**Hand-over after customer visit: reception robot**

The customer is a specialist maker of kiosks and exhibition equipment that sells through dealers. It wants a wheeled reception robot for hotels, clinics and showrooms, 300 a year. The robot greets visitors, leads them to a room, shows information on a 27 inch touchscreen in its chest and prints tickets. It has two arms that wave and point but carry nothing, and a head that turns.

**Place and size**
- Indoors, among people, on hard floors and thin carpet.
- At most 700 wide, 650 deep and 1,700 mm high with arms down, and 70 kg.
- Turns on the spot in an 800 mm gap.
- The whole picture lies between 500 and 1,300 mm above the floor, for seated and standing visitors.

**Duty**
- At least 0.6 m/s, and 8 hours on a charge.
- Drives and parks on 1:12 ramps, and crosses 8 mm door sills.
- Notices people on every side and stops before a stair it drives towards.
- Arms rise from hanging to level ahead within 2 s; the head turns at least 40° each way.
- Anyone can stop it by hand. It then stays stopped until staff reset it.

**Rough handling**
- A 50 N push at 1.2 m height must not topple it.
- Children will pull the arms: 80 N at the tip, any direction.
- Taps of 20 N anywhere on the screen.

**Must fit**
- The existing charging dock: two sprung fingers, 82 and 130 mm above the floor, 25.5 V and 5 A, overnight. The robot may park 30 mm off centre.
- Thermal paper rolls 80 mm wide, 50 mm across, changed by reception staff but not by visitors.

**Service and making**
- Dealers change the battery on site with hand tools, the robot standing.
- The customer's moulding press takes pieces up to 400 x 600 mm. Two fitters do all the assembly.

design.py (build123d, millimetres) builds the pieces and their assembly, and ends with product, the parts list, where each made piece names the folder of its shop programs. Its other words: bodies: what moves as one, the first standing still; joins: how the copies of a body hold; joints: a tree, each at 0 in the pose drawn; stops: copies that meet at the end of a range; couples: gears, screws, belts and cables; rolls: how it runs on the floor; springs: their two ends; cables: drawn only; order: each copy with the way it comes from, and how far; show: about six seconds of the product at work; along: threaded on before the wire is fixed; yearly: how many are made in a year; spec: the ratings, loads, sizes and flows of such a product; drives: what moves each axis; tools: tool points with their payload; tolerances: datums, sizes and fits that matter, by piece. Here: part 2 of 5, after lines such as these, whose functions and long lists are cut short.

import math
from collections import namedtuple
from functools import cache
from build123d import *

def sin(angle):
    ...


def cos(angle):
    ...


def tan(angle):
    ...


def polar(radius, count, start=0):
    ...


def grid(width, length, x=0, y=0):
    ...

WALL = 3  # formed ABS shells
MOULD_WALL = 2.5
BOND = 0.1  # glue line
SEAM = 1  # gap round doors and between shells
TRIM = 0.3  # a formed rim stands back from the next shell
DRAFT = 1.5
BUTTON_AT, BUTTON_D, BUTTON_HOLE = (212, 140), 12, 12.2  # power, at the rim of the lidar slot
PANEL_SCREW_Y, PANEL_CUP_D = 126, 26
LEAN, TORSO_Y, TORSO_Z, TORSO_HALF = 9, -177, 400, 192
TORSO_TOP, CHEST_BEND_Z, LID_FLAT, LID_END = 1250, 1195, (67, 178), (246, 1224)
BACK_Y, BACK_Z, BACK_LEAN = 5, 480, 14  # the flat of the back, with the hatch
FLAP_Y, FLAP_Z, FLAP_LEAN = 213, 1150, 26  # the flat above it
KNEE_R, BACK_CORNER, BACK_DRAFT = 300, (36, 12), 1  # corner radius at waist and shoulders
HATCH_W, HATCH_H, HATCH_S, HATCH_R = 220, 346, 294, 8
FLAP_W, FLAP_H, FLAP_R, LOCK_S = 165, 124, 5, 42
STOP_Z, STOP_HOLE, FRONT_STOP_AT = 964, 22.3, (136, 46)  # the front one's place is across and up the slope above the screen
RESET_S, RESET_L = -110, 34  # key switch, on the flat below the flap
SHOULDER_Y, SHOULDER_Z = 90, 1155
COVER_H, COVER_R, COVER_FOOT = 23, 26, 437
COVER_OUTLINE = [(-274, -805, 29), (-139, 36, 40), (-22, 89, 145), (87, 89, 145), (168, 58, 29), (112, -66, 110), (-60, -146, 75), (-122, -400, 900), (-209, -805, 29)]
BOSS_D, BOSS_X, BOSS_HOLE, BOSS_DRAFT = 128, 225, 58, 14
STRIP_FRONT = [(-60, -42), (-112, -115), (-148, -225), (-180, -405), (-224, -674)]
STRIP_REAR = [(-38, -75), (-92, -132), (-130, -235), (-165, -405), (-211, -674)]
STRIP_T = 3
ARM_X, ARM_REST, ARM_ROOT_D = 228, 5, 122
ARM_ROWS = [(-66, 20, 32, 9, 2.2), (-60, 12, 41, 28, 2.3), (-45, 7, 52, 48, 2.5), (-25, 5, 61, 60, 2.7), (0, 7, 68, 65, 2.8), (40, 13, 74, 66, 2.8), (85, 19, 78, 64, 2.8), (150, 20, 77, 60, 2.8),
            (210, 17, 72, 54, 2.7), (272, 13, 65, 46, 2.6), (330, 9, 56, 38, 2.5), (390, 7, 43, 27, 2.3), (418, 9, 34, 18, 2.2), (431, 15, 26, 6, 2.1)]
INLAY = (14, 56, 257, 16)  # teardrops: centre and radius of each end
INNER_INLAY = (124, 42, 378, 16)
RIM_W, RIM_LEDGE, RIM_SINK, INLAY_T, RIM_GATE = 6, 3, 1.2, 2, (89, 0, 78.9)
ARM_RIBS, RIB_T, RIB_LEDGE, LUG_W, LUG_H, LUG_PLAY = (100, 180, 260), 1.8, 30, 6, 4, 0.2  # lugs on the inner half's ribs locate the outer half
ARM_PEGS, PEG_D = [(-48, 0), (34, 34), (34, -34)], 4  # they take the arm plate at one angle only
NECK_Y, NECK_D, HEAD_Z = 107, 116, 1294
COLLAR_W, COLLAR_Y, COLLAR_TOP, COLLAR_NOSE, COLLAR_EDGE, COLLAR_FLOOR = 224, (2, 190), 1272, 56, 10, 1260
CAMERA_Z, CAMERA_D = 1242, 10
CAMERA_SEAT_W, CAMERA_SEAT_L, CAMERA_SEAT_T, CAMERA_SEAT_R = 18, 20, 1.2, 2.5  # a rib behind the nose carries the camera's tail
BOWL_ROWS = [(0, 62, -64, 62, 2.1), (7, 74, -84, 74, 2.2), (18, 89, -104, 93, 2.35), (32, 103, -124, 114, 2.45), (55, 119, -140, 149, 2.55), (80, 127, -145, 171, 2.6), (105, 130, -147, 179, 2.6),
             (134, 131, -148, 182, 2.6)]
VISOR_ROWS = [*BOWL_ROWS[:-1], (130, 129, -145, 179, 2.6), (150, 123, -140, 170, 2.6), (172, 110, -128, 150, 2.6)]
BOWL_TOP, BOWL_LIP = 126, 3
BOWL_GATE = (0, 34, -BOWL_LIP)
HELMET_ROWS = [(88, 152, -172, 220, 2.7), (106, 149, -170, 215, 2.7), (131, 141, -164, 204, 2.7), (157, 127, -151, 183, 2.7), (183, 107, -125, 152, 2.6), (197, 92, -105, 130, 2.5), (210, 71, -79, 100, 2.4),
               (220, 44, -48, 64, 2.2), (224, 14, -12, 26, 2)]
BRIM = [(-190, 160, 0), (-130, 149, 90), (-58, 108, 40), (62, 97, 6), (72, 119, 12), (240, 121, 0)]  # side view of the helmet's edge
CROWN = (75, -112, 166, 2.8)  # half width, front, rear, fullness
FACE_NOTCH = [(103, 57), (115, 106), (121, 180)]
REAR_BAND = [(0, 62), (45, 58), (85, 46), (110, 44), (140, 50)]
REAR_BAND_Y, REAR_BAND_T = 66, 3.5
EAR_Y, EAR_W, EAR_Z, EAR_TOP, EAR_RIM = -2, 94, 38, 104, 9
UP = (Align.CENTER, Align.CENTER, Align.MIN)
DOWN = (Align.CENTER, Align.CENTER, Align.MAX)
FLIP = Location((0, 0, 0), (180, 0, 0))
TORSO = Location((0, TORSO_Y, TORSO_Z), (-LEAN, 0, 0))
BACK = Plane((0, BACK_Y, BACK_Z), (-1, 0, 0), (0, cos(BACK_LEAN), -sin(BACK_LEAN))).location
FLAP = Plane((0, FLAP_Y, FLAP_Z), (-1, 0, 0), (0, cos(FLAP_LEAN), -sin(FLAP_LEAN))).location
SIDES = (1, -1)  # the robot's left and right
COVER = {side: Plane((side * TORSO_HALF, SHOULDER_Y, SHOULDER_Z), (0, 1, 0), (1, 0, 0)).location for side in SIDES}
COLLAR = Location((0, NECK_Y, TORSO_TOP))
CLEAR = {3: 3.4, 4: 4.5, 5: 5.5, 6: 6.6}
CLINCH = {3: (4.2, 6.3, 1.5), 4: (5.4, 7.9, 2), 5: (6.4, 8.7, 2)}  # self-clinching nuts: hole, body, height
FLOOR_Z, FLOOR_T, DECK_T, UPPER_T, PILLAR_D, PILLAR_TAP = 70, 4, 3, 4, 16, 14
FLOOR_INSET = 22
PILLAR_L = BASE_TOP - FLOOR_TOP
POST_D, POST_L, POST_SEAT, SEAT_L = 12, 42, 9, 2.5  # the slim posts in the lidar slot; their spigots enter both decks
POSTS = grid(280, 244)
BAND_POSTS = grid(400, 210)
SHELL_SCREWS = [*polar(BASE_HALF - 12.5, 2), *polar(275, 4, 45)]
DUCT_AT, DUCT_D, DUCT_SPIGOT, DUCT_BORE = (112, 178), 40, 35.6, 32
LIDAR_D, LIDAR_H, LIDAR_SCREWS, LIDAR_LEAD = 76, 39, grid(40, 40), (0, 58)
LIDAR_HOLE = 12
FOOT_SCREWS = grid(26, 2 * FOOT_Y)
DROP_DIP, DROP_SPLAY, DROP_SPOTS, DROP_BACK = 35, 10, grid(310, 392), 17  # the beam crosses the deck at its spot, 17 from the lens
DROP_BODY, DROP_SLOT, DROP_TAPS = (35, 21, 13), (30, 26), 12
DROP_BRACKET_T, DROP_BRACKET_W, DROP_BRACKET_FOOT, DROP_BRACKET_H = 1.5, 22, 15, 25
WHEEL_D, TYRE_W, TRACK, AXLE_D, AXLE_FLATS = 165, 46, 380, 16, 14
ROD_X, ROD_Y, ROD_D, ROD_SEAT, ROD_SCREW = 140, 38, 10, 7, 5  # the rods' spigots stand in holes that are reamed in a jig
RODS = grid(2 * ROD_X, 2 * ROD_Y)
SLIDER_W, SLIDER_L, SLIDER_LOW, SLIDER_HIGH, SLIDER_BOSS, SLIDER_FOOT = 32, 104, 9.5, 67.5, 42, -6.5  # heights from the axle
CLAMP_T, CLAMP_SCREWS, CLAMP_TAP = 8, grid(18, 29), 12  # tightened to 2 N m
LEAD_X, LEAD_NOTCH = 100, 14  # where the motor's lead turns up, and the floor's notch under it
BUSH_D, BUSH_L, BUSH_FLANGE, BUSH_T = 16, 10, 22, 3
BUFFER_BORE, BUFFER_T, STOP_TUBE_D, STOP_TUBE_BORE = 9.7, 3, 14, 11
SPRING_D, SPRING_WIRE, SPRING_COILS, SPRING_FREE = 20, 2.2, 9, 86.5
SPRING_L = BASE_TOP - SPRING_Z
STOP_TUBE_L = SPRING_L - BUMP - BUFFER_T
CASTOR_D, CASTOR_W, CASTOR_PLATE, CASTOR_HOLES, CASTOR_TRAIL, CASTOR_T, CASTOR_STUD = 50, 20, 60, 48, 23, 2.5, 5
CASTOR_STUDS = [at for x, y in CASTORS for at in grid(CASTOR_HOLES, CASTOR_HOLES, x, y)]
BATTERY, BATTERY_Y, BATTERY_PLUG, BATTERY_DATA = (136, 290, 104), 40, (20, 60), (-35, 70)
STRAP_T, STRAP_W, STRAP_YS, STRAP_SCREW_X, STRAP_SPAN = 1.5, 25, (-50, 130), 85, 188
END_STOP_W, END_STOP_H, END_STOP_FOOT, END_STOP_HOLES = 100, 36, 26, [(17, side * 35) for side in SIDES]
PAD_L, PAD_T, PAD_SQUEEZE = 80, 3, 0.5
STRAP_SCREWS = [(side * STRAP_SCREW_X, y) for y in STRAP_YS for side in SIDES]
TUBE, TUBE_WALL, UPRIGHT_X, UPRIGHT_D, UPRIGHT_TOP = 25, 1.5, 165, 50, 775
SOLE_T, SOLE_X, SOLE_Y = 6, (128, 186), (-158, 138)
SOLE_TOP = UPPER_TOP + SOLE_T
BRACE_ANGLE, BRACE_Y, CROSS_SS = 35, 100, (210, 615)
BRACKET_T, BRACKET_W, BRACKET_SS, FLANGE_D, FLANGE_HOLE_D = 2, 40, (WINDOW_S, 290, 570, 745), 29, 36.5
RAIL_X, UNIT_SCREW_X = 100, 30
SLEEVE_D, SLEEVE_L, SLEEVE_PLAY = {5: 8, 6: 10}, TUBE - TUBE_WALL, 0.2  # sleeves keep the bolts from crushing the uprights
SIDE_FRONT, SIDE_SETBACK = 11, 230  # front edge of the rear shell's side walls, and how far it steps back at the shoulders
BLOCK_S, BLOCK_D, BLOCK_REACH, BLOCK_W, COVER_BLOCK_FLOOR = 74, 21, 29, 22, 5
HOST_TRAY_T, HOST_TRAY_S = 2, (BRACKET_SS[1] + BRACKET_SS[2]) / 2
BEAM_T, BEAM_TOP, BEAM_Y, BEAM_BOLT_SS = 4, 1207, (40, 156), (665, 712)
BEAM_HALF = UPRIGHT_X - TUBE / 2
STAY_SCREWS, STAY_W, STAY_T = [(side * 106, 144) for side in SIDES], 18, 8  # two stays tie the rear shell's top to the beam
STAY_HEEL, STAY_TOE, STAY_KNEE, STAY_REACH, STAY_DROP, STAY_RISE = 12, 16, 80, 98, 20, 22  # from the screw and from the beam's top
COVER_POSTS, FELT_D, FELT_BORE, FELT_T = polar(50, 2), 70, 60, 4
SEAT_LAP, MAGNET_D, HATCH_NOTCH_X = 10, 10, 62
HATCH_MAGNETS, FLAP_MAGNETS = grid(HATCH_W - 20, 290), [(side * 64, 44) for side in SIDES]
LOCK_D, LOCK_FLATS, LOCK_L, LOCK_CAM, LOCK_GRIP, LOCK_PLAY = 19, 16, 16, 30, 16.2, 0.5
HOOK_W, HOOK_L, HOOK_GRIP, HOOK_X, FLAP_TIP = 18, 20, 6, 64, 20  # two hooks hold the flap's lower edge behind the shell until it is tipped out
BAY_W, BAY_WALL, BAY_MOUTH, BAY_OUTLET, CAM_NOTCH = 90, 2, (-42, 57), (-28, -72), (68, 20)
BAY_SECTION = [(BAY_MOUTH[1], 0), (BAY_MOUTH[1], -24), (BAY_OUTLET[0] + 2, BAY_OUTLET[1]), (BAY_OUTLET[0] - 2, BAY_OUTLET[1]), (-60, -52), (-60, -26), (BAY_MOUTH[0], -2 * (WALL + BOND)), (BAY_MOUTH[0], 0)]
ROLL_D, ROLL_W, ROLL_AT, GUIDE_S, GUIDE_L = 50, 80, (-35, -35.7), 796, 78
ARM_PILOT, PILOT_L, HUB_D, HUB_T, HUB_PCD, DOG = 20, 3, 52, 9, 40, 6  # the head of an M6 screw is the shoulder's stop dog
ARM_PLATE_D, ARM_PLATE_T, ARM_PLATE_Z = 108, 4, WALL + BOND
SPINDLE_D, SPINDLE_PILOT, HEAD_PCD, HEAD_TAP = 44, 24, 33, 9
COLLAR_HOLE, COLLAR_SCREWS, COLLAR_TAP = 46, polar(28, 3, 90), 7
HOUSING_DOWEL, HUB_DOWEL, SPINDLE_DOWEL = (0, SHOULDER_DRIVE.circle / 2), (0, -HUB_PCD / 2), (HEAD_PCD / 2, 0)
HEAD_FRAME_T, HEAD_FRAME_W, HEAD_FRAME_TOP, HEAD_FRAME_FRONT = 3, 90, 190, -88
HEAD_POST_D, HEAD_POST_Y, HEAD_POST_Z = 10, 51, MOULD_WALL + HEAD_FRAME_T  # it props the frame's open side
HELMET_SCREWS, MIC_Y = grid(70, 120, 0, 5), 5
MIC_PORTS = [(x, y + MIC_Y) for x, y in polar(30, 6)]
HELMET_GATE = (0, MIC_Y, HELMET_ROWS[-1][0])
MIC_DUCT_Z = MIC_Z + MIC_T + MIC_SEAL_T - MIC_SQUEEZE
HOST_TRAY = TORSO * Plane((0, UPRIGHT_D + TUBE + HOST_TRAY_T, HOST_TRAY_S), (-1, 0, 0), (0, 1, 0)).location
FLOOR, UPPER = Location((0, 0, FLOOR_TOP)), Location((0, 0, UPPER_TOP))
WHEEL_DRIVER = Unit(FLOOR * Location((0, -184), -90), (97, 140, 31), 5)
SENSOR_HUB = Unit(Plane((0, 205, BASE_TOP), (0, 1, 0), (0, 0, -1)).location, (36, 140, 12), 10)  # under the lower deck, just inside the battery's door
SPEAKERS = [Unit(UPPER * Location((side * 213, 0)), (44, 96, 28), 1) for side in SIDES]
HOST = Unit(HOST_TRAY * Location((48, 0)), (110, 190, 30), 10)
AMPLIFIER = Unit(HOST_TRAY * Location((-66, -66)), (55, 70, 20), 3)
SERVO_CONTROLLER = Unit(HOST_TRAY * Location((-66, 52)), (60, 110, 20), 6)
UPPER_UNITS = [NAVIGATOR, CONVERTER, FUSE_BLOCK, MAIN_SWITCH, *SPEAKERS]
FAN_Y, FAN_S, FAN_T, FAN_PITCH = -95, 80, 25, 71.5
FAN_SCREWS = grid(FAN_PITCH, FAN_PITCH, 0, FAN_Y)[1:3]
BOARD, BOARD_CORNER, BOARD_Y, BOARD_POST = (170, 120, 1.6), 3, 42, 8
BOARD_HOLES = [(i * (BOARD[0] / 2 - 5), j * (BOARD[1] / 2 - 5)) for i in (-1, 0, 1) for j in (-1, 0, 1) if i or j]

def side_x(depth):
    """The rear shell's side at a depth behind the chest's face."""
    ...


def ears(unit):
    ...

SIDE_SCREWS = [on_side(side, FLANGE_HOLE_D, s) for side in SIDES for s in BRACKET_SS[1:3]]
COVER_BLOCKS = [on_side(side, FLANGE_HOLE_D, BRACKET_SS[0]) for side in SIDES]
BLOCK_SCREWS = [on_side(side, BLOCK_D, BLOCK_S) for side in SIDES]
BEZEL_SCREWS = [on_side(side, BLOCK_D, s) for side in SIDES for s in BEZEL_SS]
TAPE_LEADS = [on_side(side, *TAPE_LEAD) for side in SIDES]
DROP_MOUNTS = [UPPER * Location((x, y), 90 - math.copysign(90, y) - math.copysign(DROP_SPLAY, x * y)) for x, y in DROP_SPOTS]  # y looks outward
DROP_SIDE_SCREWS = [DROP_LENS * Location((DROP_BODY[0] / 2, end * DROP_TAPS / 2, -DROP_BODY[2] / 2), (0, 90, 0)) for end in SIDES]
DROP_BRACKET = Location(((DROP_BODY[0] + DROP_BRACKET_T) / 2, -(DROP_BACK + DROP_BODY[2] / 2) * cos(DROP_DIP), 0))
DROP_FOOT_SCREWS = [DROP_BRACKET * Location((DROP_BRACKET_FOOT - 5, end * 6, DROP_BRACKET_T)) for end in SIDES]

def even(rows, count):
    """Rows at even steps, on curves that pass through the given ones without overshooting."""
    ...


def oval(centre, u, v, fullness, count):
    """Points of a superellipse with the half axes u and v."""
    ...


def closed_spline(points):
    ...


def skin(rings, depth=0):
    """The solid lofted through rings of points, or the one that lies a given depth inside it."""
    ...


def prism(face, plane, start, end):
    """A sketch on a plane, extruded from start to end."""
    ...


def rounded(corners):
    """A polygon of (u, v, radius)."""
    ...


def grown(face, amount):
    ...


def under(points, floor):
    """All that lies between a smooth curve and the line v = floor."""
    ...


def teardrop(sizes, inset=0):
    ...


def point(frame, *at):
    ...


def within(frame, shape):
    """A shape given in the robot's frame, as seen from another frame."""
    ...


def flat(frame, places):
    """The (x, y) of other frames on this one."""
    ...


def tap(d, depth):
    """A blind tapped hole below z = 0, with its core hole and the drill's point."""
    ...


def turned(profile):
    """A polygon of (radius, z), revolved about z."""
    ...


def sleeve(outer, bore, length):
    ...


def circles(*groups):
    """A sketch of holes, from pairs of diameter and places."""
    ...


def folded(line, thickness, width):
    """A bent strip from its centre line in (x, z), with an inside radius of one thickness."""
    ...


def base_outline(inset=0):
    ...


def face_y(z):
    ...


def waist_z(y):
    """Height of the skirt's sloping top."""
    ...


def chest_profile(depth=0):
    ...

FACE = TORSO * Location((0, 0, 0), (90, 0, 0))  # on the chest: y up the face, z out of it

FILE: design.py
# ---- Rear shell
def back_y(z):
    """The back's side view: two flats and the arc between them; also its lean."""
    knee_z = (FLAP_Y - BACK_Y - FLAP_Z * tan(FLAP_LEAN) + BACK_Z * tan(BACK_LEAN)) / (tan(BACK_LEAN) - tan(FLAP_LEAN))
    start = knee_z - KNEE_R * tan((FLAP_LEAN - BACK_LEAN) / 2) * cos(BACK_LEAN)
    lean = math.degrees(math.asin(min(max(sin(BACK_LEAN) + (z - start) / KNEE_R, sin(BACK_LEAN)), sin(FLAP_LEAN))))
    on_arc = start + KNEE_R * (sin(lean) - sin(BACK_LEAN))
    return BACK_Y + (start - BACK_Z) * tan(BACK_LEAN) + KNEE_R * (cos(BACK_LEAN) - cos(lean)) + (z - on_arc) * tan(lean), lean


def ramp(value, start, end):
    return (1 - cos(180 * min(max((value - start) / (end - start), 0), 1))) / 2


@cache
def back_body(depth=0):
    with BuildPart() as body:
        for z in range(300, 1341, 20):
            y, lean = back_y(z)
            radius = BACK_CORNER[0] + (BACK_CORNER[1] - BACK_CORNER[0]) * ramp(z, 800, 1180)
            y, front = y - depth / cos(lean), face_y(z) - 120
            near, far = (side_x((v - face_y(z)) * cos(LEAN) - SIDE_SETBACK * ramp(z, 1000, 1220)) - depth for v in (front, y))
            with BuildSketch(Plane.XY.offset(z)):
                add(rounded([(-near, front, 0), (near, front, 0), (far, y, radius - depth), (-far, y, radius - depth)]))
        loft()
    return within(BACK, body.part)


def side_trim():
    """What is left of a side wall, in (y, z): it ends inside the skirt and under the side cover."""
    front = lambda z: face_y(z) + SIDE_FRONT / cos(LEAN)
    return [(front(375), waist_z(front(375)) - 12), (front(985), 985), (40, 1045), (130, 1080), (182, 1140), (216, 1206), (216, 1260), (320, 1260), (320, waist_z(320) - 12)]


def back_trim():
    """The back wall's upper and lower end, seen along the pull."""
    top, foot = (point(BACK.inverse(), 0, back_y(z)[0], z).Y for z in (LID_END[1] - 6, BACK_Z - 12))
    half = [(150, foot, 4), (150, foot - 150, 0), (200, foot - 150, 0), (200, top - 9, 0), (172, top, 0)]
    left = [(-x, y, radius) for x, y, radius in half[::-1]]
    return left[2:] + half + left[:2]


def hatch_outline(inset=0):
    with BuildSketch() as sketch:
        RectangleRounded(HATCH_W - 2 * inset, HATCH_H - 2 * inset, max(HATCH_R - inset, 4))
    return sketch.face()


def flap_outline(inset=0):
    with BuildSketch() as sketch:
        RectangleRounded(FLAP_W - 2 * inset, FLAP_H - 2 * inset, max(FLAP_R - inset, 4))
    return sketch.face()


HATCH = BACK * Location((0, HATCH_S, 0))
STOP = Plane((0, back_y(STOP_Z)[0], STOP_Z), (-1, 0, 0), (0, cos(back_y(STOP_Z)[1]), -sin(back_y(STOP_Z)[1]))).location
LID_SLOPE = math.degrees(math.atan2(TORSO_TOP - CHEST_BEND_Z, LID_FLAT[0] - face_y(CHEST_BEND_Z)))
FRONT_STOP = Plane((0, face_y(CHEST_BEND_Z), CHEST_BEND_Z), (1, 0, 0), (0, -sin(LID_SLOPE), cos(LID_SLOPE))).location * Location((*FRONT_STOP_AT, 0))
STOPS = [STOP * Location((0, 0, 0.4)), FRONT_STOP * Location((0, 0, 0.05))]
RESET = FLAP * Location((0, RESET_S, 0))


def make_rear_shell():
    with BuildPart() as shell:
        add(back_body())
        add(back_body(WALL), mode=Mode.SUBTRACT)
        add(within(BACK, prism(rounded([(*p, 0) for p in side_trim()]), Plane.YZ, -250, 250)), mode=Mode.INTERSECT)
        add(prism(rounded(back_trim()), Plane.XY, -250, 100), mode=Mode.INTERSECT)
        add(prism(hatch_outline(), Plane(BACK.inverse() * HATCH), -10, 10), mode=Mode.SUBTRACT)
        add(prism(flap_outline(), Plane(BACK.inverse() * FLAP), -10, 10), mode=Mode.SUBTRACT)
        add(prism(lock_section(0.1), Plane(BACK.inverse() * RESET), -10, 10), mode=Mode.SUBTRACT)
        with Locations(BACK.inverse() * STOP):
            Cylinder(STOP_HOLE / 2, 20, mode=Mode.SUBTRACT)
        with Locations(*[BACK.inverse() * at for at in SIDE_SCREWS + BLOCK_SCREWS + BEZEL_SCREWS + COVER_BLOCKS + TAPE_LEADS]):
            Cylinder(CLEAR[4] / 2, 20, mode=Mode.SUBTRACT)
    return shell.part


def make_service_hatch():
    with BuildPart() as hatch:
        with BuildSketch():
            add(hatch_outline(SEAM))
            with Locations(*[(side * HATCH_NOTCH_X, HATCH_H / 2 - SEAM) for side in SIDES]):
                Rectangle(24, 4, mode=Mode.SUBTRACT)  # notches to prise it off
        extrude(amount=-WALL)
    return hatch.part


def make_paper_flap():
    with BuildPart() as flap:
        with BuildSketch():
            add(flap_outline(SEAM / 2))
            with Locations((0, LOCK_S)):
                add(lock_section(0.1), mode=Mode.SUBTRACT)
        extrude(amount=-WALL)
    return flap.part


def door_seat(outline, opening, magnets):
    """A frame bonded behind an opening in the back."""
    with BuildPart() as seat:
        with BuildSketch():
            add(outline)
            add(opening, mode=Mode.SUBTRACT)
            with Locations(*magnets):
                Circle(MAGNET_D / 2 + 0.5, mode=Mode.SUBTRACT)
        extrude(amount=-WALL)
    return seat.part


def make_hatch_seat():
    return door_seat(hatch_outline(-SEAT_LAP), hatch_outline(20), HATCH_MAGNETS)


def make_flap_seat():
    with BuildSketch() as opening:
        with Locations((0, sum(BAY_MOUTH) / 2)):
            RectangleRounded(BAY_W, BAY_MOUTH[1] - BAY_MOUTH[0], 1)
        with Locations(*[(side * HOOK_X, -FLAP_H / 2) for side in SIDES]):
            RectangleRounded(HOOK_W + 2, 2 * HOOK_L, 1)  # notches for the flap's hooks
    return door_seat(flap_outline(-SEAT_LAP + 2), opening.sketch, FLAP_MAGNETS)


def make_flap_hook():
    """Bonded behind the flap's lower edge.."""
    with BuildPart() as hook:
        with BuildSketch():
            RectangleRounded(HOOK_W, HOOK_L, 3)
        extrude(amount=-WALL)
    return hook.part


def make_paper_bay():
    """Bonded behind the flap's seat, it shuts the hand out of the joints' gears and cables.."""
    section, seat = rounded([(*at, 0) for at in BAY_SECTION]), -2 * (WALL + BOND)
    with BuildPart() as bay:
        add(prism(grown(section, BAY_WALL), Plane.YZ, -BAY_W / 2 - BAY_WALL, BAY_W / 2 + BAY_WALL))
        add(prism(section, Plane.YZ, -BAY_W / 2, BAY_W / 2), mode=Mode.SUBTRACT)
        split(bisect_by=Plane.XY.offset(seat), keep=Keep.BOTTOM)
        with Locations((0, *BAY_OUTLET)):
            Box(ROLL_W + 4, 3, 4 * BAY_WALL, mode=Mode.SUBTRACT)
        with Locations((0, BAY_MOUTH[1], 0)):
            Box(CAM_NOTCH[0], 4 * BAY_WALL, CAM_NOTCH[1], align=DOWN, mode=Mode.SUBTRACT)  # for the lock's cam and keeper
    return bay.part


STAYS = [Location((x, y, BEAM_TOP)) for x, y in STAY_SCREWS]


def make_back_stay():
    """Bonded inside the rear shell's top and screwed to the shoulder beam."""
    with BuildPart() as stay:
        with BuildSketch(Plane.YZ):
            Polygon((-STAY_HEEL, 0), (STAY_TOE, 0), (STAY_KNEE, -STAY_DROP), (STAY_REACH, -STAY_DROP), (STAY_REACH, STAY_RISE), (STAY_KNEE, STAY_RISE), (STAY_TOE / 2, STAY_T), (-STAY_HEEL, STAY_T), align=None)
        extrude(amount=STAY_W / 2, both=True)
        split(bisect_by=Plane(STAYS[0].inverse() * FLAP).offset(-WALL - BOND), keep=Keep.BOTTOM)
        add(within(STAYS[0], prism(chest_profile(WALL + TRIM), Plane.YZ, -200, 200)), mode=Mode.INTERSECT)
        Hole(CLEAR[4] / 2)
    return stay.part


def make_lock_keeper():
    """Bonded behind the flap's seat."""
    high = LOCK_GRIP - 2 * WALL - BOND - LOCK_PLAY
    with BuildPart() as keeper:
        with BuildSketch(Plane.XZ):
            Polygon((-24, 0), (24, 0), (24, 2 - high), (10, -high), (-10, -high), (-24, 2 - high), align=None)
        extrude(amount=5.5, both=True)
    return keeper.part


# ---- Side covers and light strips
@cache
def cover_body(depth=0):
    """A pillow on the cover's outline, with the shoulder boss; it reaches below the rim at z = 0."""
    top, radius = BOSS_X - TORSO_HALF - depth, BOSS_D / 2 + depth * (tan(BOSS_DRAFT) - 1 / cos(BOSS_DRAFT))
    with BuildPart() as body:
        add(prism(grown(rounded(COVER_OUTLINE), 1 - depth), Plane.XY, -12, COVER_H - depth))
        fillet(body.edges().group_by(Axis.Z)[-1], COVER_R - depth)
        with Locations(Location((0, COVER_FOOT - SHOULDER_Z + depth, 0), (-DRAFT * 4, 0, 0))):
            Box(800, 1000, 600, align=(Align.CENTER, Align.MIN, Align.CENTER), mode=Mode.INTERSECT)
        with BuildSketch(Plane.XZ):
            add(rounded([(0, 5, 0), (radius + (top - 5) * tan(BOSS_DRAFT), 5, 0), (radius, top, 5 - depth), (0, top, 0)]))
        revolve(axis=Axis.Z)
        if depth:  # the sheet wraps round the foot of the boss
            fillet([e for e in body.faces().filter_by(GeomType.CONE).edges() if (e @ 0.5).Z < COVER_H - depth + 0.01], depth)
    return body.part


def strip_outline():
    with BuildSketch() as sketch:
        with BuildLine():
            Spline(*STRIP_FRONT)
            Spline(*STRIP_REAR)
            Line(STRIP_FRONT[0], STRIP_REAR[0])
            Line(STRIP_FRONT[-1], STRIP_REAR[-1])
        make_face()
    return sketch.face()


def make_light_strip():
    with BuildPart() as strip:
        add(prism(strip_outline(), Plane.XY, 0, STRIP_T))
    return strip.part


STRIP_PATH = Edge.make_spline([(Vector(a) + Vector(b)) / 2 for a, b in zip(STRIP_FRONT, STRIP_REAR)])


def cover_slots():
    """Windows for the LED tape under the light strip."""
    with BuildSketch() as sketch:
        for start in (0.04, 0.21, 0.38, 0.55, 0.72):
            SlotArc(Edge.make_three_point_arc(*[STRIP_PATH @ (start + t) for t in (0, 0.075, 0.15)]), 7)
    return sketch.sketch


@cache
def make_left_side_cover():
    with BuildPart() as cover:
        add(cover_body())
        add(cover_body(MOULD_WALL), mode=Mode.SUBTRACT)
        with Locations((0, 0, TRIM)):
            Box(2000, 2000, 50, align=DOWN, mode=Mode.SUBTRACT)
        add(prism(cover_slots(), Plane.XY, 8, 30), mode=Mode.SUBTRACT)
        for at, d in cover_holes():
            with Locations((*at, 8)):
                Cylinder(d / 2, 50, align=UP, mode=Mode.SUBTRACT)
    return cover.part


def cover_holes():
    foot = point(COVER[1].inverse() * COVER_BLOCKS[0], 0, 0, COVER_H)
    return [((0, 0), BOSS_HOLE), ((foot.X, foot.Y), 8.5), *((at, 4.5) for at in COVER_POSTS)]


def make_right_side_cover():
    with BuildPart() as cover:
        add(mirror(make_left_side_cover(), about=Plane.XY, mode=Mode.PRIVATE))
    return cover.part


def make_cover_block():
    """Bonded under the side cover's crest."""
    high = TORSO_HALF + COVER_H - MOULD_WALL - BOND - side_x(FLANGE_HOLE_D)
    with BuildPart() as block:
        with BuildSketch(Plane.YZ):
            Polygon((-8, 0), (8, 0), (8, high - 1.5), (4, high + 4 * tan(BACK_DRAFT)), (-4, high - 4 * tan(BACK_DRAFT)), (-8, high - 1.5), align=None)
        extrude(amount=14, both=True)
        with Locations((0, 0, high + 1)):
            CounterBoreHole(4.5 / 2, 7.6 / 2, high + 1 - COVER_BLOCK_FLOOR)
    return block.part


def make_felt_ring():
    """The arm's root squeezes it by a quarter.."""
    with BuildPart() as ring:
        with BuildSketch():
            Circle(FELT_D / 2)
            Circle(FELT_BORE / 2, mode=Mode.SUBTRACT)
        extrude(amount=FELT_T)
    return ring.part


# ---- Arms: x runs down the arm, z outward
@cache
def arm_skin(depth=0):
    return skin([oval((x, 0, (z0 + z1) / 2), (0, 0, (z0 - z1) / 2), (0, half, 0), n, 24) for x, z0, z1, half, n in even(ARM_ROWS, 36)], depth)


def arm_side(side):
    """All that lies outward (1) or inward (-1) of the seam between the arm's halves."""
    seam = [(x, (z0 + z1) / 2) for x, z0, z1, *_ in even(ARM_ROWS, 36)][1:-1:3]
    return prism(under([(-110, seam[0][1] - 6), *seam, (475, seam[-1][1] - 6)], side * 150), Plane.XZ, -120, 120)


@cache
def arm_outer_outside():
    with BuildPart() as recess:
        add(prism(teardrop(INLAY, -BOND), Plane.XY, 48, 100))
        add(arm_skin(RIM_SINK), mode=Mode.SUBTRACT)
    with BuildPart() as body:
        add(arm_skin())
        add(recess.part, mode=Mode.SUBTRACT)
        add(prism(teardrop(INLAY, RIM_LEDGE), Plane.XY, 46, 100), mode=Mode.SUBTRACT)  # window for the light and the hub screws
    return body.part


def make_arm_outer():
    with BuildPart() as half:
        add(arm_outer_outside())
        add(arm_skin(WALL), mode=Mode.SUBTRACT)
        add(arm_side(-1), mode=Mode.SUBTRACT)
    return half.part


def arm_root(depth=0):
    with BuildPart() as root:
        with Locations((0, 0, depth)):
            Cone(ARM_ROOT_D / 2 - 2 - depth, ARM_ROOT_D / 2 - depth, 30 - depth, align=UP)
        fillet(root.edges().group_by(Axis.Z)[0], 4 - depth)
    return root.part


@cache
def arm_inner_outside():
    with BuildPart() as body:
        add(arm_skin())
        add(arm_root())
        with Locations((0, 0, -1)):
            Cone(HUB_D / 2 + 0.6, HUB_D / 2 + 0.4, 6, align=UP, mode=Mode.SUBTRACT)  # the shaft's hub reaches through to the arm plate
    return body.part


def arm_section(x):
    """The seam's height and the half breadth of the room inside, at a distance down the arm."""
    (x0, *a), (x1, *b) = next(pair for pair in zip(even(ARM_ROWS, 36), even(ARM_ROWS, 36)[1:]) if pair[1][0] > x)
    z0, z1, half, _ = (u + (v - u) * (x - x0) / (x1 - x0) for u, v in zip(a, b))
    return (z0 + z1) / 2, half - WALL


def arm_rib(x, profile):
    """A drafted rib across the arm, from the (y, z) of its outline."""
    top = RIB_T / 2 - 50 * tan(0.5)
    with BuildPart() as rib:
        add(prism(rounded([(*at, 0) for at in profile]), Plane.YZ, x - RIB_T, x + RIB_T))
        add(prism(rounded([(x - RIB_T / 2, 10, 0), (x + RIB_T / 2, 10, 0), (x + top, 60, 0), (x - top, 60, 0)]), Plane.XZ, -100, 100), mode=Mode.INTERSECT)
    return rib.part


def top_rib(start):
    """Its lug bears inside the outer half's upper end; start is from the inside of that end."""
    x, seam = ARM_ROWS[0][0] + WALL, sum(ARM_ROWS[0][1:3]) / 2
    with BuildPart() as rib:
        with BuildSketch(Plane.XY.offset(WALL - 1)):
            with Locations((x + start, 0)):
                Rectangle(7.5 - start, RIB_T, align=(Align.MIN, Align.CENTER))
        extrude(amount=seam, taper=0.5)
    return rib.part


@cache
def arm_inner_room():
    with BuildPart() as room:
        add(arm_skin(WALL))
        add(arm_root(WALL))
        for x in ARM_RIBS:
            seam, half = arm_section(x)
            side = [(half - LUG_W - 6, RIB_LEDGE), (half - LUG_W, seam + LUG_H), (half + WALL, seam + LUG_H), (half + WALL, 10)]
            add(arm_rib(x, side + [(-y, z) for y, z in side[::-1]]), mode=Mode.SUBTRACT)
        add(top_rib(-2), mode=Mode.SUBTRACT)
        with Locations(*[(x, y, WALL - 0.5) for x, y in ARM_PEGS]):
            Cone(PEG_D / 2 - 0.05, PEG_D / 2 - 0.2, ARM_PLATE_T + 0.5, align=UP, mode=Mode.SUBTRACT)
    return room.part


@cache
def arm_inner_above():
    """All that lies outward of the seam, but for the lugs that reach into the outer half."""
    with BuildPart() as above:
        add(arm_side(1))
        for x in ARM_RIBS:
            seam, half = arm_section(x)
            side = [(half - LUG_PLAY - 1, seam + LUG_H), (half - LUG_PLAY, seam + 1), (half - LUG_PLAY, 10)]
            add(arm_rib(x, side + [(-y, z) for y, z in side[::-1]]), mode=Mode.SUBTRACT)
        add(top_rib(LUG_PLAY), mode=Mode.SUBTRACT)
    return above.part


def make_arm_inner():
    with BuildPart() as half:
        add(arm_inner_outside())
        add(arm_inner_room(), mode=Mode.SUBTRACT)
        add(arm_inner_above(), mode=Mode.SUBTRACT)
    return half.part


def overlay(outer, inner, region, relief=None):
    """The layer between two skins, inside a region."""
    with BuildPart() as layer:
        add(outer)
        add(region, mode=Mode.INTERSECT)
        add(inner, mode=Mode.SUBTRACT)
        if relief:
            add(relief, mode=Mode.SUBTRACT)
    return layer.part


def gate_relief(at):
    """Room for the stub of a sprue under the piece that covers it."""
    return turned([(0, -1), (4.6, -1), (3.6, 0.6), (0, 0.6)]).moved(Location(at))


RIM_TOP = RIM_SINK - BOND - INLAY_T


def light_rim_layer():
    return arm_skin(RIM_TOP), arm_skin(RIM_SINK - BOND), prism(teardrop(INLAY), Plane.XY, 42, 100)


def outer_inlay_layer():
    return arm_skin(RIM_TOP - BOND - INLAY_T), arm_skin(RIM_TOP - BOND), prism(teardrop(INLAY, RIM_W), Plane.XY, 42, 100), gate_relief(RIM_GATE)


def inner_inlay_layer():
    with BuildPart() as region:
        add(prism(teardrop(INNER_INLAY), Plane.XY, -10, 60))
        add(arm_side(1).moved(Location((0, 0, 2))), mode=Mode.SUBTRACT)
    return arm_skin(-BOND - INLAY_T), arm_skin(-BOND), region.part


def make_light_rim():
    return overlay(*light_rim_layer())


def make_outer_inlay():
    return overlay(*outer_inlay_layer())


def make_inner_inlay():
    return overlay(*inner_inlay_layer())


# ---- Collar and neck sleeve
def collar_body(depth=0):
    front, rear, top, half = COLLAR_Y[0] - NECK_Y + depth, COLLAR_Y[1] - NECK_Y - depth, COLLAR_TOP - TORSO_TOP - depth, COLLAR_W / 2 - depth
    low, lean = -62, (top + 62) * tan(DRAFT)
    with BuildPart() as body:
        add(prism(rounded([(front - 5, low, 0), (rear + lean, low, 0), (rear, top, COLLAR_EDGE + 2 - depth), (front - 5 + lean, top, COLLAR_NOSE - depth)]), Plane.YZ, -half - 5, half + 5))
        add(prism(rounded([(-half - lean, low, 0), (half + lean, low, 0), (half - 0.2, top + 8, 0), (-half + 0.2, top + 8, 0)]), Plane.XZ, -200, 200), mode=Mode.INTERSECT)
        fillet([e for e in body.edges() if abs(e.center().X) > half - 2 and e.center().Z > low + 1], COLLAR_EDGE - depth)
        floor = COLLAR_FLOOR - TORSO_TOP - depth
        with Locations((0, 0, floor)):  # well for the neck sleeve
            Cone(NECK_D / 2 + 0.3 + depth, NECK_D / 2 + 1.3 + depth, 40, align=UP, mode=Mode.SUBTRACT)
    return body.part


@cache
def collar_outside():
    with BuildPart() as body:
        add(collar_body())
        with Locations((0, 0, COLLAR_FLOOR - TORSO_TOP)):
            Cone(COLLAR_HOLE / 2, COLLAR_HOLE / 2 + 0.2, 12, mode=Mode.SUBTRACT)
            with Locations(*COLLAR_SCREWS):
                Cone(1.7, 1.9, 12, mode=Mode.SUBTRACT)
    return body.part


@cache
def collar_room():
    """The camera's seat hangs in it: a drafted rib on three sides, whose rear wall is drilled together with the nose."""
    with BuildPart() as seat:
        for inset, taper, mode in ((0, -0.5, Mode.ADD), (CAMERA_SEAT_T, 0.5, Mode.SUBTRACT)):
            with BuildSketch(Plane((0, COLLAR_Y[0] - NECK_Y, CAMERA_Z - TORSO_TOP - CAMERA_SEAT_W / 2))):
                RectangleRounded(CAMERA_SEAT_W - 2 * inset, 2 * (CAMERA_SEAT_L - inset), CAMERA_SEAT_R - inset)
            extrude(amount=40, taper=taper, mode=mode)
    with BuildPart() as room:
        add(collar_body(MOULD_WALL))
        add(seat.part, mode=Mode.SUBTRACT)
    return room.part


def collar_below():
    return within(COLLAR, prism(chest_profile(-0.3), Plane.YZ, -200, 200))


def make_collar():
    with BuildPart() as collar:
        add(collar_outside())
        add(collar_room(), mode=Mode.SUBTRACT)
        add(collar_below(), mode=Mode.SUBTRACT)
        with Locations(Location((0, COLLAR_Y[0] - NECK_Y, CAMERA_Z - TORSO_TOP), (90, 0, 0))):
            Cylinder(CAMERA_D / 2, 2 * (CAMERA_SEAT_L + 1), mode=Mode.SUBTRACT)
    return collar.part


SLEEVE_H = HEAD_Z - COLLAR_FLOOR - 1


def make_neck_sleeve():
    with BuildPart() as sleeve:
        Cylinder(NECK_D / 2, SLEEVE_H, align=UP)
        Cylinder(NECK_D / 2 - 2, SLEEVE_H, align=UP, mode=Mode.SUBTRACT)
        chamfer(sleeve.edges().filter_by(GeomType.CIRCLE), 0.4)
    return sleeve.part


# ---- Head
def head_skin(rows, depth, count):
    return skin([oval((0, (y0 + y1) / 2, z), (0, (y1 - y0) / 2, 0), (-half, 0, 0), n, 32) for z, half, y0, y1, n in even(rows, count)], depth)


@cache
def bowl_skin(depth=0):
    return head_skin(BOWL_ROWS, depth, 14)


@cache
def helmet_skin(depth=0):
    return head_skin(HELMET_ROWS, depth, 16)


def face_notch(grow=0):
    low, mid, top = FACE_NOTCH
    corners = [(*low, 14), (*mid, 100), (*top, 0)]
    return prism(grown(rounded([*corners, *[(-x, z, r) for x, z, r in corners[::-1]]]), grow), Plane.XZ, 66, 200)


@cache
def bowl_outside():
    with BuildPart() as body:
        add(bowl_skin())
        add(turned([(NECK_D / 2 + 1, 1), (NECK_D / 2 + 1.2, -BOWL_LIP), (NECK_D / 2 + 2.8, -BOWL_LIP), (NECK_D / 2 + 3, 1)]))  # a lip round the neck sleeve
        with Locations(BOWL_GATE):
            Cone(2.4, 2.6, BOWL_LIP + 1, align=UP)  # the sprue's pad
        with Locations(SPINDLE_DOWEL[::-1]):
            Cone(1.9, 1.7, 10, mode=Mode.SUBTRACT)
        Cone(SPINDLE_PILOT / 2 + 0.25, SPINDLE_PILOT / 2 + 0.05, 10, mode=Mode.SUBTRACT)
        with Locations((0, HEAD_POST_Y)):
            Cone(4.5, 4.3, 10, mode=Mode.SUBTRACT)  # for the head of the post's screw
        with PolarLocations(HEAD_PCD / 2, 4, 45):
            Cone(2.4, 2.2, 10, mode=Mode.SUBTRACT)
    return body.part


def make_head_bowl():
    with BuildPart() as bowl:
        add(bowl_outside())
        add(bowl_skin(MOULD_WALL), mode=Mode.SUBTRACT)
        with Locations((0, 0, BOWL_TOP)):
            Box(500, 500, 50, align=UP, mode=Mode.SUBTRACT)
        add(face_notch(), mode=Mode.SUBTRACT)
    return bowl.part


def visor_layer():
    with BuildPart() as region:
        add(face_notch(6))
        add(helmet_below().moved(Location((0, 0, 9))), mode=Mode.INTERSECT)
    return head_skin(VISOR_ROWS, MOULD_WALL + 2 * BOND, 16), head_skin(VISOR_ROWS, MOULD_WALL + 2 * BOND + 2, 16), region.part


def make_visor():
    return overlay(*visor_layer())


def rear_band_layer():
    with BuildPart() as region:
        add(prism(under([*[(-x, z) for x, z in REAR_BAND[:0:-1]], *REAR_BAND], 150), Plane((0, 140, 0), (1, 0, 0), (0, -cos(DRAFT), sin(DRAFT))), -120, 120))
        add(prism(rounded([(REAR_BAND_Y + 11, BOWL_TOP - 3, 0), (REAR_BAND_Y, 44, 22), (250, 30, 0), (250, BOWL_TOP + 1, 0)]), Plane.YZ, -150, 150), mode=Mode.INTERSECT)
    return bowl_skin(-BOND - REAR_BAND_T), bowl_skin(-BOND), region.part


def make_rear_band():
    return overlay(*rear_band_layer())


def ear_region(inset=0):
    with BuildSketch() as sketch:
        add(Face(closed_spline(oval((EAR_Y, EAR_TOP, 0), (0, EAR_TOP - EAR_Z - inset, 0), (inset - EAR_W / 2, 0, 0), 2.4, 16))))
        with Locations((EAR_Y, EAR_TOP)):
            Rectangle(EAR_W + 2, 200, align=(Align.CENTER, Align.MIN), mode=Mode.SUBTRACT)
    return prism(sketch.face(), Plane.YZ, 60, 160)


@cache
def make_left_ear():
    with BuildPart() as dish:
        add(ear_region(EAR_RIM).moved(Location((0, 0, 1))))
        add(bowl_skin(-2.5), mode=Mode.SUBTRACT)
    with BuildPart() as ear:
        add(overlay(bowl_skin(-5), bowl_skin(-BOND), ear_region()))
        add(dish.part, mode=Mode.SUBTRACT)
    return ear.part


def make_right_ear():
    with BuildPart() as ear:
        add(mirror(make_left_ear(), about=Plane.YZ, mode=Mode.PRIVATE))
    return ear.part


def helmet_below():
    return prism(rounded([*BRIM, (BRIM[-1][0], 30, 0), (BRIM[0][0], 30, 0)]), Plane.YZ, -200, 200)


@cache
def helmet_outside():
    """With wells for its screws and ports for the microphones, all under the crown."""
    with BuildPart() as body:
        add(helmet_skin())
        with Locations(*[(x, y, HEAD_FRAME_TOP + MOULD_WALL) for x, y in HELMET_SCREWS]):
            Cone(4.5, 5.5, 40, align=UP, mode=Mode.SUBTRACT)
            Cone(2.2, 2.4, 10, mode=Mode.SUBTRACT)
        with Locations(*[(x, y, 205) for x, y in MIC_PORTS]):
            Cone(1.6, 3.2, 25, align=UP, mode=Mode.SUBTRACT)
    return body.part


@cache
def helmet_room():
    with BuildPart() as room:
        add(helmet_skin(MOULD_WALL))
        with Locations(*[(x, y, HEAD_FRAME_TOP) for x, y in HELMET_SCREWS]):
            Cone(6.5, 7.5, 40, align=UP, mode=Mode.SUBTRACT)
        with Locations(*[(x, y, MIC_DUCT_Z) for x, y in MIC_PORTS]):
            Cone(4.4, 4.8, 12, align=UP, mode=Mode.SUBTRACT)  # the microphones' ducts
    return room.part

def make_helmet():
    with BuildPart() as helmet:
        add(helmet_outside())
        add(helmet_room(), mode=Mode.SUBTRACT)
        add(helmet_below(), mode=Mode.SUBTRACT)
    return helmet.part


def crown_layer():
    half, front, rear, fullness = CROWN
    with BuildSketch() as outline:
        add(Face(closed_spline(oval((0, (front + rear) / 2, 0), (half, 0, 0), (0, (rear - front) / 2, 0), fullness, 24))))
        with Locations(*MIC_PORTS):
            Circle(1, mode=Mode.SUBTRACT)  # microphone ports
    return helmet_skin(-2), helmet_skin(-BOND), prism(outline.face(), Plane.XY, 160, 240), gate_relief(HELMET_GATE)


def make_crown():
    return overlay(*crown_layer())


# ---- Chassis
def make_floor_plate():
    with BuildPart() as plate:
        with BuildSketch():
            add(base_outline(FLOOR_INSET))
            for side in SIDES:  # wells for the wheel, the axle clamp and the lead
                inner, mid, outer, short, long = ROD_X - SLIDER_W / 2 - 8, (TRACK - TYRE_W) / 2 - 5, (TRACK + TYRE_W) / 2 + 5, SLIDER_BOSS / 2 + 3, WHEEL_D / 2 + 5
                half = [(LEAD_X - 4, LEAD_NOTCH / 2), (inner, LEAD_NOTCH / 2), (inner, short), (mid, short), (mid, long), (outer, long)]
                add(rounded([(side * x, end * y, 4) for end in SIDES for x, y in half[::end]]), mode=Mode.SUBTRACT)
            add(circles((CLEAR[6], POSTS), (ROD_SEAT, RODS), (CASTOR_STUD, CASTOR_STUDS), (4, BAND_POSTS + STRAP_SCREWS + flat(FLOOR, END_STOP_SCREWS)), (3, flat(FLOOR, ears(WHEEL_DRIVER)))), mode=Mode.SUBTRACT)
        extrude(amount=FLOOR_T)
    return plate.part


def make_lower_deck():
    with BuildPart() as deck:
        with BuildSketch():
            add(base_outline(7))
            add(circles((POST_SEAT, POSTS), (ROD_SEAT, RODS), (3, SHELL_SCREWS + flat(FLOOR, ears(SENSOR_HUB))), (CLEAR[3], LIDAR_SCREWS), (LIDAR_HOLE, [LIDAR_LEAD]), (BUTTON_HOLE, [BUTTON_AT]),
                        (DUCT_SPIGOT + 0.4, [DUCT_AT])), mode=Mode.SUBTRACT)
        extrude(amount=DECK_T)
    return deck.part


def make_upper_deck():
    with BuildPart() as deck:
        with BuildSketch():
            add(base_outline(8))
            screws = [*(at for unit in UPPER_UNITS for at in ears(unit)), *(mount * at for mount in DROP_MOUNTS for at in DROP_FOOT_SCREWS)]
            add(circles((POST_SEAT, POSTS), (CLEAR[6], [(0, PANEL_SCREW_Y)]), (DUCT_SPIGOT + 0.4, [DUCT_AT]),
                        (3, FOOT_SCREWS + FAN_SCREWS + [(x, y + BOARD_Y) for x, y in BOARD_HOLES] + flat(UPPER, screws))), mode=Mode.SUBTRACT)
            with Locations(*[UPPER.inverse() * mount * Location((0, UPPER_T / 2 / tan(DROP_DIP))) for mount in DROP_MOUNTS]):
                RectangleRounded(*DROP_SLOT, 3, mode=Mode.SUBTRACT)
            for y in range(-30, 31, 10):  # air inlet under the fan, and grilles under the speakers
                with Locations((0, FAN_Y + y)):
                    SlotOverall(2 * math.sqrt((FAN_S / 2 - 3) ** 2 - y * y), 6, mode=Mode.SUBTRACT)
                with Locations(*[(x, y) for x, _ in flat(UPPER, [unit.at for unit in SPEAKERS])]):
                    SlotOverall(32, 6, mode=Mode.SUBTRACT)
        extrude(amount=UPPER_T)
    return deck.part


def bar_profile(d, length, edge=0.5):
    return [(0, 0), (d / 2 - edge, 0), (d / 2, edge), (d / 2, length - edge), (d / 2 - edge, length), (0, length)]


def tapped_bar(d, length=PILLAR_L, screw=6, depth=PILLAR_TAP):
    with BuildPart() as bar:
        add(turned(bar_profile(d, length)))
        with Locations(FLIP, (0, 0, length)):
            add(tap(screw, depth), mode=Mode.SUBTRACT)
    return bar.part


def make_pillar():
    return tapped_bar(PILLAR_D)


def spigot_profile(d, spigot, length, edge=0.3):
    """A bar between two plates, with a spigot in each: its outline from the lower end to the upper."""
    end = [(spigot / 2 - edge, -SEAT_L), (spigot / 2, edge - SEAT_L), (spigot / 2, 0), (d / 2 - edge, 0), (d / 2, edge)]
    return end + [(r, length - z) for r, z in end[::-1]]


ROD_GROUND = ROD_D - 0.12  # the play in the bushes takes up the pitch errors of plates (0.09) and slider (0.03)
ROD_PROFILE, POST_PROFILE = spigot_profile(ROD_GROUND, ROD_SEAT - 0.03, PILLAR_L), spigot_profile(POST_D, POST_SEAT - 0.2, POST_L)


def make_guide_rod():
    with BuildPart() as rod:
        add(turned([(0, -SEAT_L), *ROD_PROFILE, (0, PILLAR_L + SEAT_L)]))
        with Locations(Location((0, 0, -SEAT_L)) * FLIP, (0, 0, PILLAR_L + SEAT_L)):
            add(tap(ROD_SCREW, PILLAR_TAP), mode=Mode.SUBTRACT)
    return rod.part


def make_slot_post():
    return turned([(CLEAR[6] / 2, -SEAT_L), *POST_PROFILE, (CLEAR[6] / 2, POST_L + SEAT_L)])


DROP_BRACKET_LINE = [(0, DROP_BRACKET_H), (0, DROP_BRACKET_T / 2), (DROP_BRACKET_FOOT, DROP_BRACKET_T / 2)]


def make_sensor_bracket():
    with BuildPart() as bracket:
        add(folded(DROP_BRACKET_LINE, DROP_BRACKET_T, DROP_BRACKET_W))
        with Locations(*[DROP_BRACKET.inverse() * at for at in DROP_SIDE_SCREWS + DROP_FOOT_SCREWS]):
            Cylinder(CLEAR[3] / 2, 4 * DROP_BRACKET_T, mode=Mode.SUBTRACT)
    return bracket.part


DUCT_PROFILE = [(DUCT_SPIGOT / 2 - 0.5, -DECK_T - 1), (DUCT_SPIGOT / 2, -DECK_T - 0.5), (DUCT_SPIGOT / 2, 0), (DUCT_D / 2, 0), (DUCT_D / 2, POST_L - 0.3), (DUCT_SPIGOT / 2, POST_L - 0.3),
                (DUCT_SPIGOT / 2, POST_L + UPPER_T + 0.5), (DUCT_SPIGOT / 2 - 0.5, POST_L + UPPER_T + 1)]


def make_cable_duct():
    return turned([*DUCT_PROFILE, (DUCT_BORE / 2, DUCT_PROFILE[-1][1]), (DUCT_BORE / 2, DUCT_PROFILE[0][1])])


# ---- Suspension
def make_wheel_slider():
    with BuildPart() as slider:
        with Locations((0, 0, SLIDER_LOW)):
            Box(SLIDER_W, SLIDER_L, SLIDER_HIGH - SLIDER_LOW, align=UP)
        with Locations((0, 0, SLIDER_FOOT)):
            Box(SLIDER_W, SLIDER_BOSS, SLIDER_LOW - SLIDER_FOOT, align=UP)
        Box(SLIDER_W, AXLE_D + 0.2, AXLE_FLATS, mode=Mode.SUBTRACT)  # the axle's flats seat here
        with Locations(*[(0, side * ROD_Y, SLIDER_HIGH) for side in SIDES]):
            Hole(BUSH_D / 2)
        chamfer(slider.edges().filter_by(GeomType.CIRCLE), 0.5)
        with Locations(*[Location((x, y, SLIDER_FOOT)) * FLIP for x, y in CLAMP_SCREWS]):
            add(tap(5, CLAMP_TAP), mode=Mode.SUBTRACT)
    return slider.part


def make_axle_clamp():
    with BuildPart() as clamp:
        with BuildSketch():
            RectangleRounded(SLIDER_W, SLIDER_BOSS + 2, 3)
            add(circles((CLEAR[5], CLAMP_SCREWS)), mode=Mode.SUBTRACT)
        extrude(amount=CLAMP_T)
    return clamp.part


def make_suspension_spring():
    return sleeve(SPRING_D, SPRING_D - 2 * SPRING_WIRE, SPRING_L)


def make_stop_tube():
    """Inside the spring, it takes the wheel's load at the end of the bump travel."""
    return sleeve(STOP_TUBE_D, STOP_TUBE_BORE, STOP_TUBE_L)


# ---- Battery holder: two straps and two end stops, lined with felt
PAD_ROOM = PAD_T - PAD_SQUEEZE + STRAP_T / 2
STRAP_HALF, STRAP_HIGH = BATTERY[0] / 2 + PAD_ROOM, BATTERY[2] + PAD_ROOM
STRAP_LINE = [(-STRAP_SPAN / 2, STRAP_T / 2), (-STRAP_HALF, STRAP_T / 2), (-STRAP_HALF, STRAP_HIGH), (STRAP_HALF, STRAP_HIGH), (STRAP_HALF, STRAP_T / 2), (STRAP_SPAN / 2, STRAP_T / 2)]
END_STOP_LINE = [(0, END_STOP_H), (0, STRAP_T / 2), (END_STOP_FOOT, STRAP_T / 2)]
END_STOPS = [FLOOR * Location((0, BATTERY_Y + end * (BATTERY[1] / 2 + PAD_ROOM)), end * 90) for end in (-1, 1)]
END_STOP_SCREWS = [stop * Location((x, y, STRAP_T)) for stop in END_STOPS for x, y in END_STOP_HOLES]
STRAP_PADS = [at for y in STRAP_YS for at in (FLOOR * Location((0, y, BATTERY[2] - PAD_SQUEEZE)),
              *(FLOOR * Plane((side * (BATTERY[0] / 2 - PAD_SQUEEZE), y, BATTERY[2] / 2), (0, 0, 1), (side, 0, 0)).location for side in SIDES))]
END_PADS = [stop * Plane((-STRAP_T / 2 - PAD_T, 0, END_STOP_H - STRAP_W / 2), (0, 1, 0), (1, 0, 0)).location for stop in END_STOPS]


def make_battery_stop():
    with BuildPart() as stop:
        add(folded(END_STOP_LINE, STRAP_T, END_STOP_W))
        with Locations(*END_STOP_HOLES):
            Hole(CLEAR[4] / 2)
    return stop.part


def make_battery_strap():
    with BuildPart() as strap:
        add(folded(STRAP_LINE, STRAP_T, STRAP_W))
        with Locations(*polar(STRAP_SCREW_X, 2)):
            Hole(CLEAR[4] / 2)
    return strap.part


def make_battery_pad():
    with BuildPart() as pad:
        Box(PAD_L, STRAP_W, PAD_T, align=UP)
    return pad.part


# ---- Torso frame: square tube, MIG welded
def frame_tube(start, end, start_mitre=0, end_mitre=0):
    """Along z; a mitre moves its cut by tan(mitre) times y."""
    with BuildPart() as tube:
        with BuildSketch(Plane.XY.offset(start - 50)):
            RectangleRounded(TUBE, TUBE, 2 * TUBE_WALL)
            RectangleRounded(TUBE - 2 * TUBE_WALL, TUBE - 2 * TUBE_WALL, TUBE_WALL, mode=Mode.SUBTRACT)
        extrude(amount=end - start + 100)
        split(bisect_by=Plane((0, 0, start), z_dir=(0, -sin(start_mitre), cos(start_mitre))), keep=Keep.TOP)
        split(bisect_by=Plane((0, 0, end), z_dir=(0, -sin(end_mitre), cos(end_mitre))), keep=Keep.BOTTOM)
    return tube.part


UPRIGHT_MID = UPRIGHT_D + TUBE / 2
UPRIGHT_CUTS = ((SOLE_TOP - TORSO_Z + UPRIGHT_MID * sin(LEAN)) / cos(LEAN), UPRIGHT_TOP, LEAN, 0)
BRACE_L = (point(TORSO.inverse(), 0, BRACE_Y, SOLE_TOP).Y - UPRIGHT_D - TUBE) / cos(BRACE_ANGLE - LEAN)
BRACE_CUTS = (0, BRACE_L, BRACE_ANGLE - 90, BRACE_ANGLE - LEAN)
CROSS_CUTS = (-BEAM_HALF, BEAM_HALF, 0, 0)
UPRIGHTS = [TORSO * Location((side * UPRIGHT_X, UPRIGHT_MID, 0)) for side in SIDES]
SLEEVE_SEATS = {d: [Location((0, 0, s), turn) * Location((0, 0, TUBE_WALL - TUBE / 2)) for s in ss] for d, ss, turn in ((5, BRACKET_SS, (-90, 0, 0)), (6, BEAM_BOLT_SS, (0, 90, 0)))}


def make_frame_upright():
    with BuildPart() as upright:
        add(frame_tube(*UPRIGHT_CUTS))
        for d, places in SLEEVE_SEATS.items():
            with Locations(*places):
                Cylinder(CLEAR[d] / 2, 2 * TUBE, mode=Mode.SUBTRACT)
                Cylinder((SLEEVE_D[d] + SLEEVE_PLAY) / 2, TUBE, align=UP, mode=Mode.SUBTRACT)
    return upright.part


def make_bracket_sleeve():
    return sleeve(SLEEVE_D[5], CLEAR[5], SLEEVE_L)


def make_beam_sleeve():
    return sleeve(SLEEVE_D[6], CLEAR[6], SLEEVE_L)


def make_frame_brace():
    return frame_tube(*BRACE_CUTS)


def make_frame_cross_tube():
    return frame_tube(*CROSS_CUTS)


def make_frame_sole():
    with BuildPart() as sole:
        with BuildSketch():
            with Locations((sum(SOLE_X) / 2, sum(SOLE_Y) / 2)):
                RectangleRounded(SOLE_X[1] - SOLE_X[0], SOLE_Y[1] - SOLE_Y[0], 6)
            add(circles((CLEAR[6], POSTS[:2])), mode=Mode.SUBTRACT)
        extrude(amount=SOLE_T / 2, both=True)
    return sole.part


BRACKET_LINE = [(side * (side_x(depth) - WALL - BRACKET_T / 2 - 0.05), UPRIGHT_D - depth)
                for side, depth in ((-1, FLANGE_D), (-1, UPRIGHT_D - BRACKET_T / 2), (1, UPRIGHT_D - BRACKET_T / 2), (1, FLANGE_D))]
BRACKETS = [FACE * Location((0, s, -UPRIGHT_D)) for s in BRACKET_SS]


def make_cross_bracket():
    """Carries the display, the depth camera or the printer; the shells are screwed to its ends."""
    with BuildPart() as bracket:
        add(folded(BRACKET_LINE, BRACKET_T, BRACKET_W))
        add(prism(circles((CLINCH[5][0], polar(UPRIGHT_X, 2)), (CLEAR[4], polar(RAIL_X, 2) + polar(UNIT_SCREW_X, 2))), Plane.XY, -1, 5), mode=Mode.SUBTRACT)
        with Locations(*[BRACKETS[0].inverse() * at for at in COVER_BLOCKS]):
            Cylinder(CLINCH[4][0] / 2, 14, mode=Mode.SUBTRACT)
    return bracket.part


TRAY_SCREWS = flat(HOST_TRAY, ears(HOST) + ears(AMPLIFIER) + ears(SERVO_CONTROLLER))


def make_host_tray():
    pitch = BRACKET_SS[2] - BRACKET_SS[1]
    with BuildPart() as tray:
        with BuildSketch():
            RectangleRounded(2 * UPRIGHT_X + TUBE, pitch + 26, 6)
            add(circles((CLEAR[5], grid(2 * UPRIGHT_X, pitch)), (CLINCH[3][0], TRAY_SCREWS)), mode=Mode.SUBTRACT)
            with Locations((128, 0)):
                RectangleRounded(30, 90, 8, mode=Mode.SUBTRACT)  # for the display's leads
        extrude(amount=-HOST_TRAY_T)
    return tray.part


BEAM = Location((0, sum(BEAM_Y) / 2, BEAM_TOP))
BEAM_LINE = [(side * (BEAM_HALF - BEAM_T / 2), z) for side, z in ((-1, -190), (-1, -BEAM_T / 2), (1, -BEAM_T / 2), (1, -190))]
BEAM_BOLTS = [TORSO * Location((side * (UPRIGHT_X + TUBE / 2), UPRIGHT_MID, s), (0, side * 90, 0)) for side in SIDES for s in BEAM_BOLT_SS]
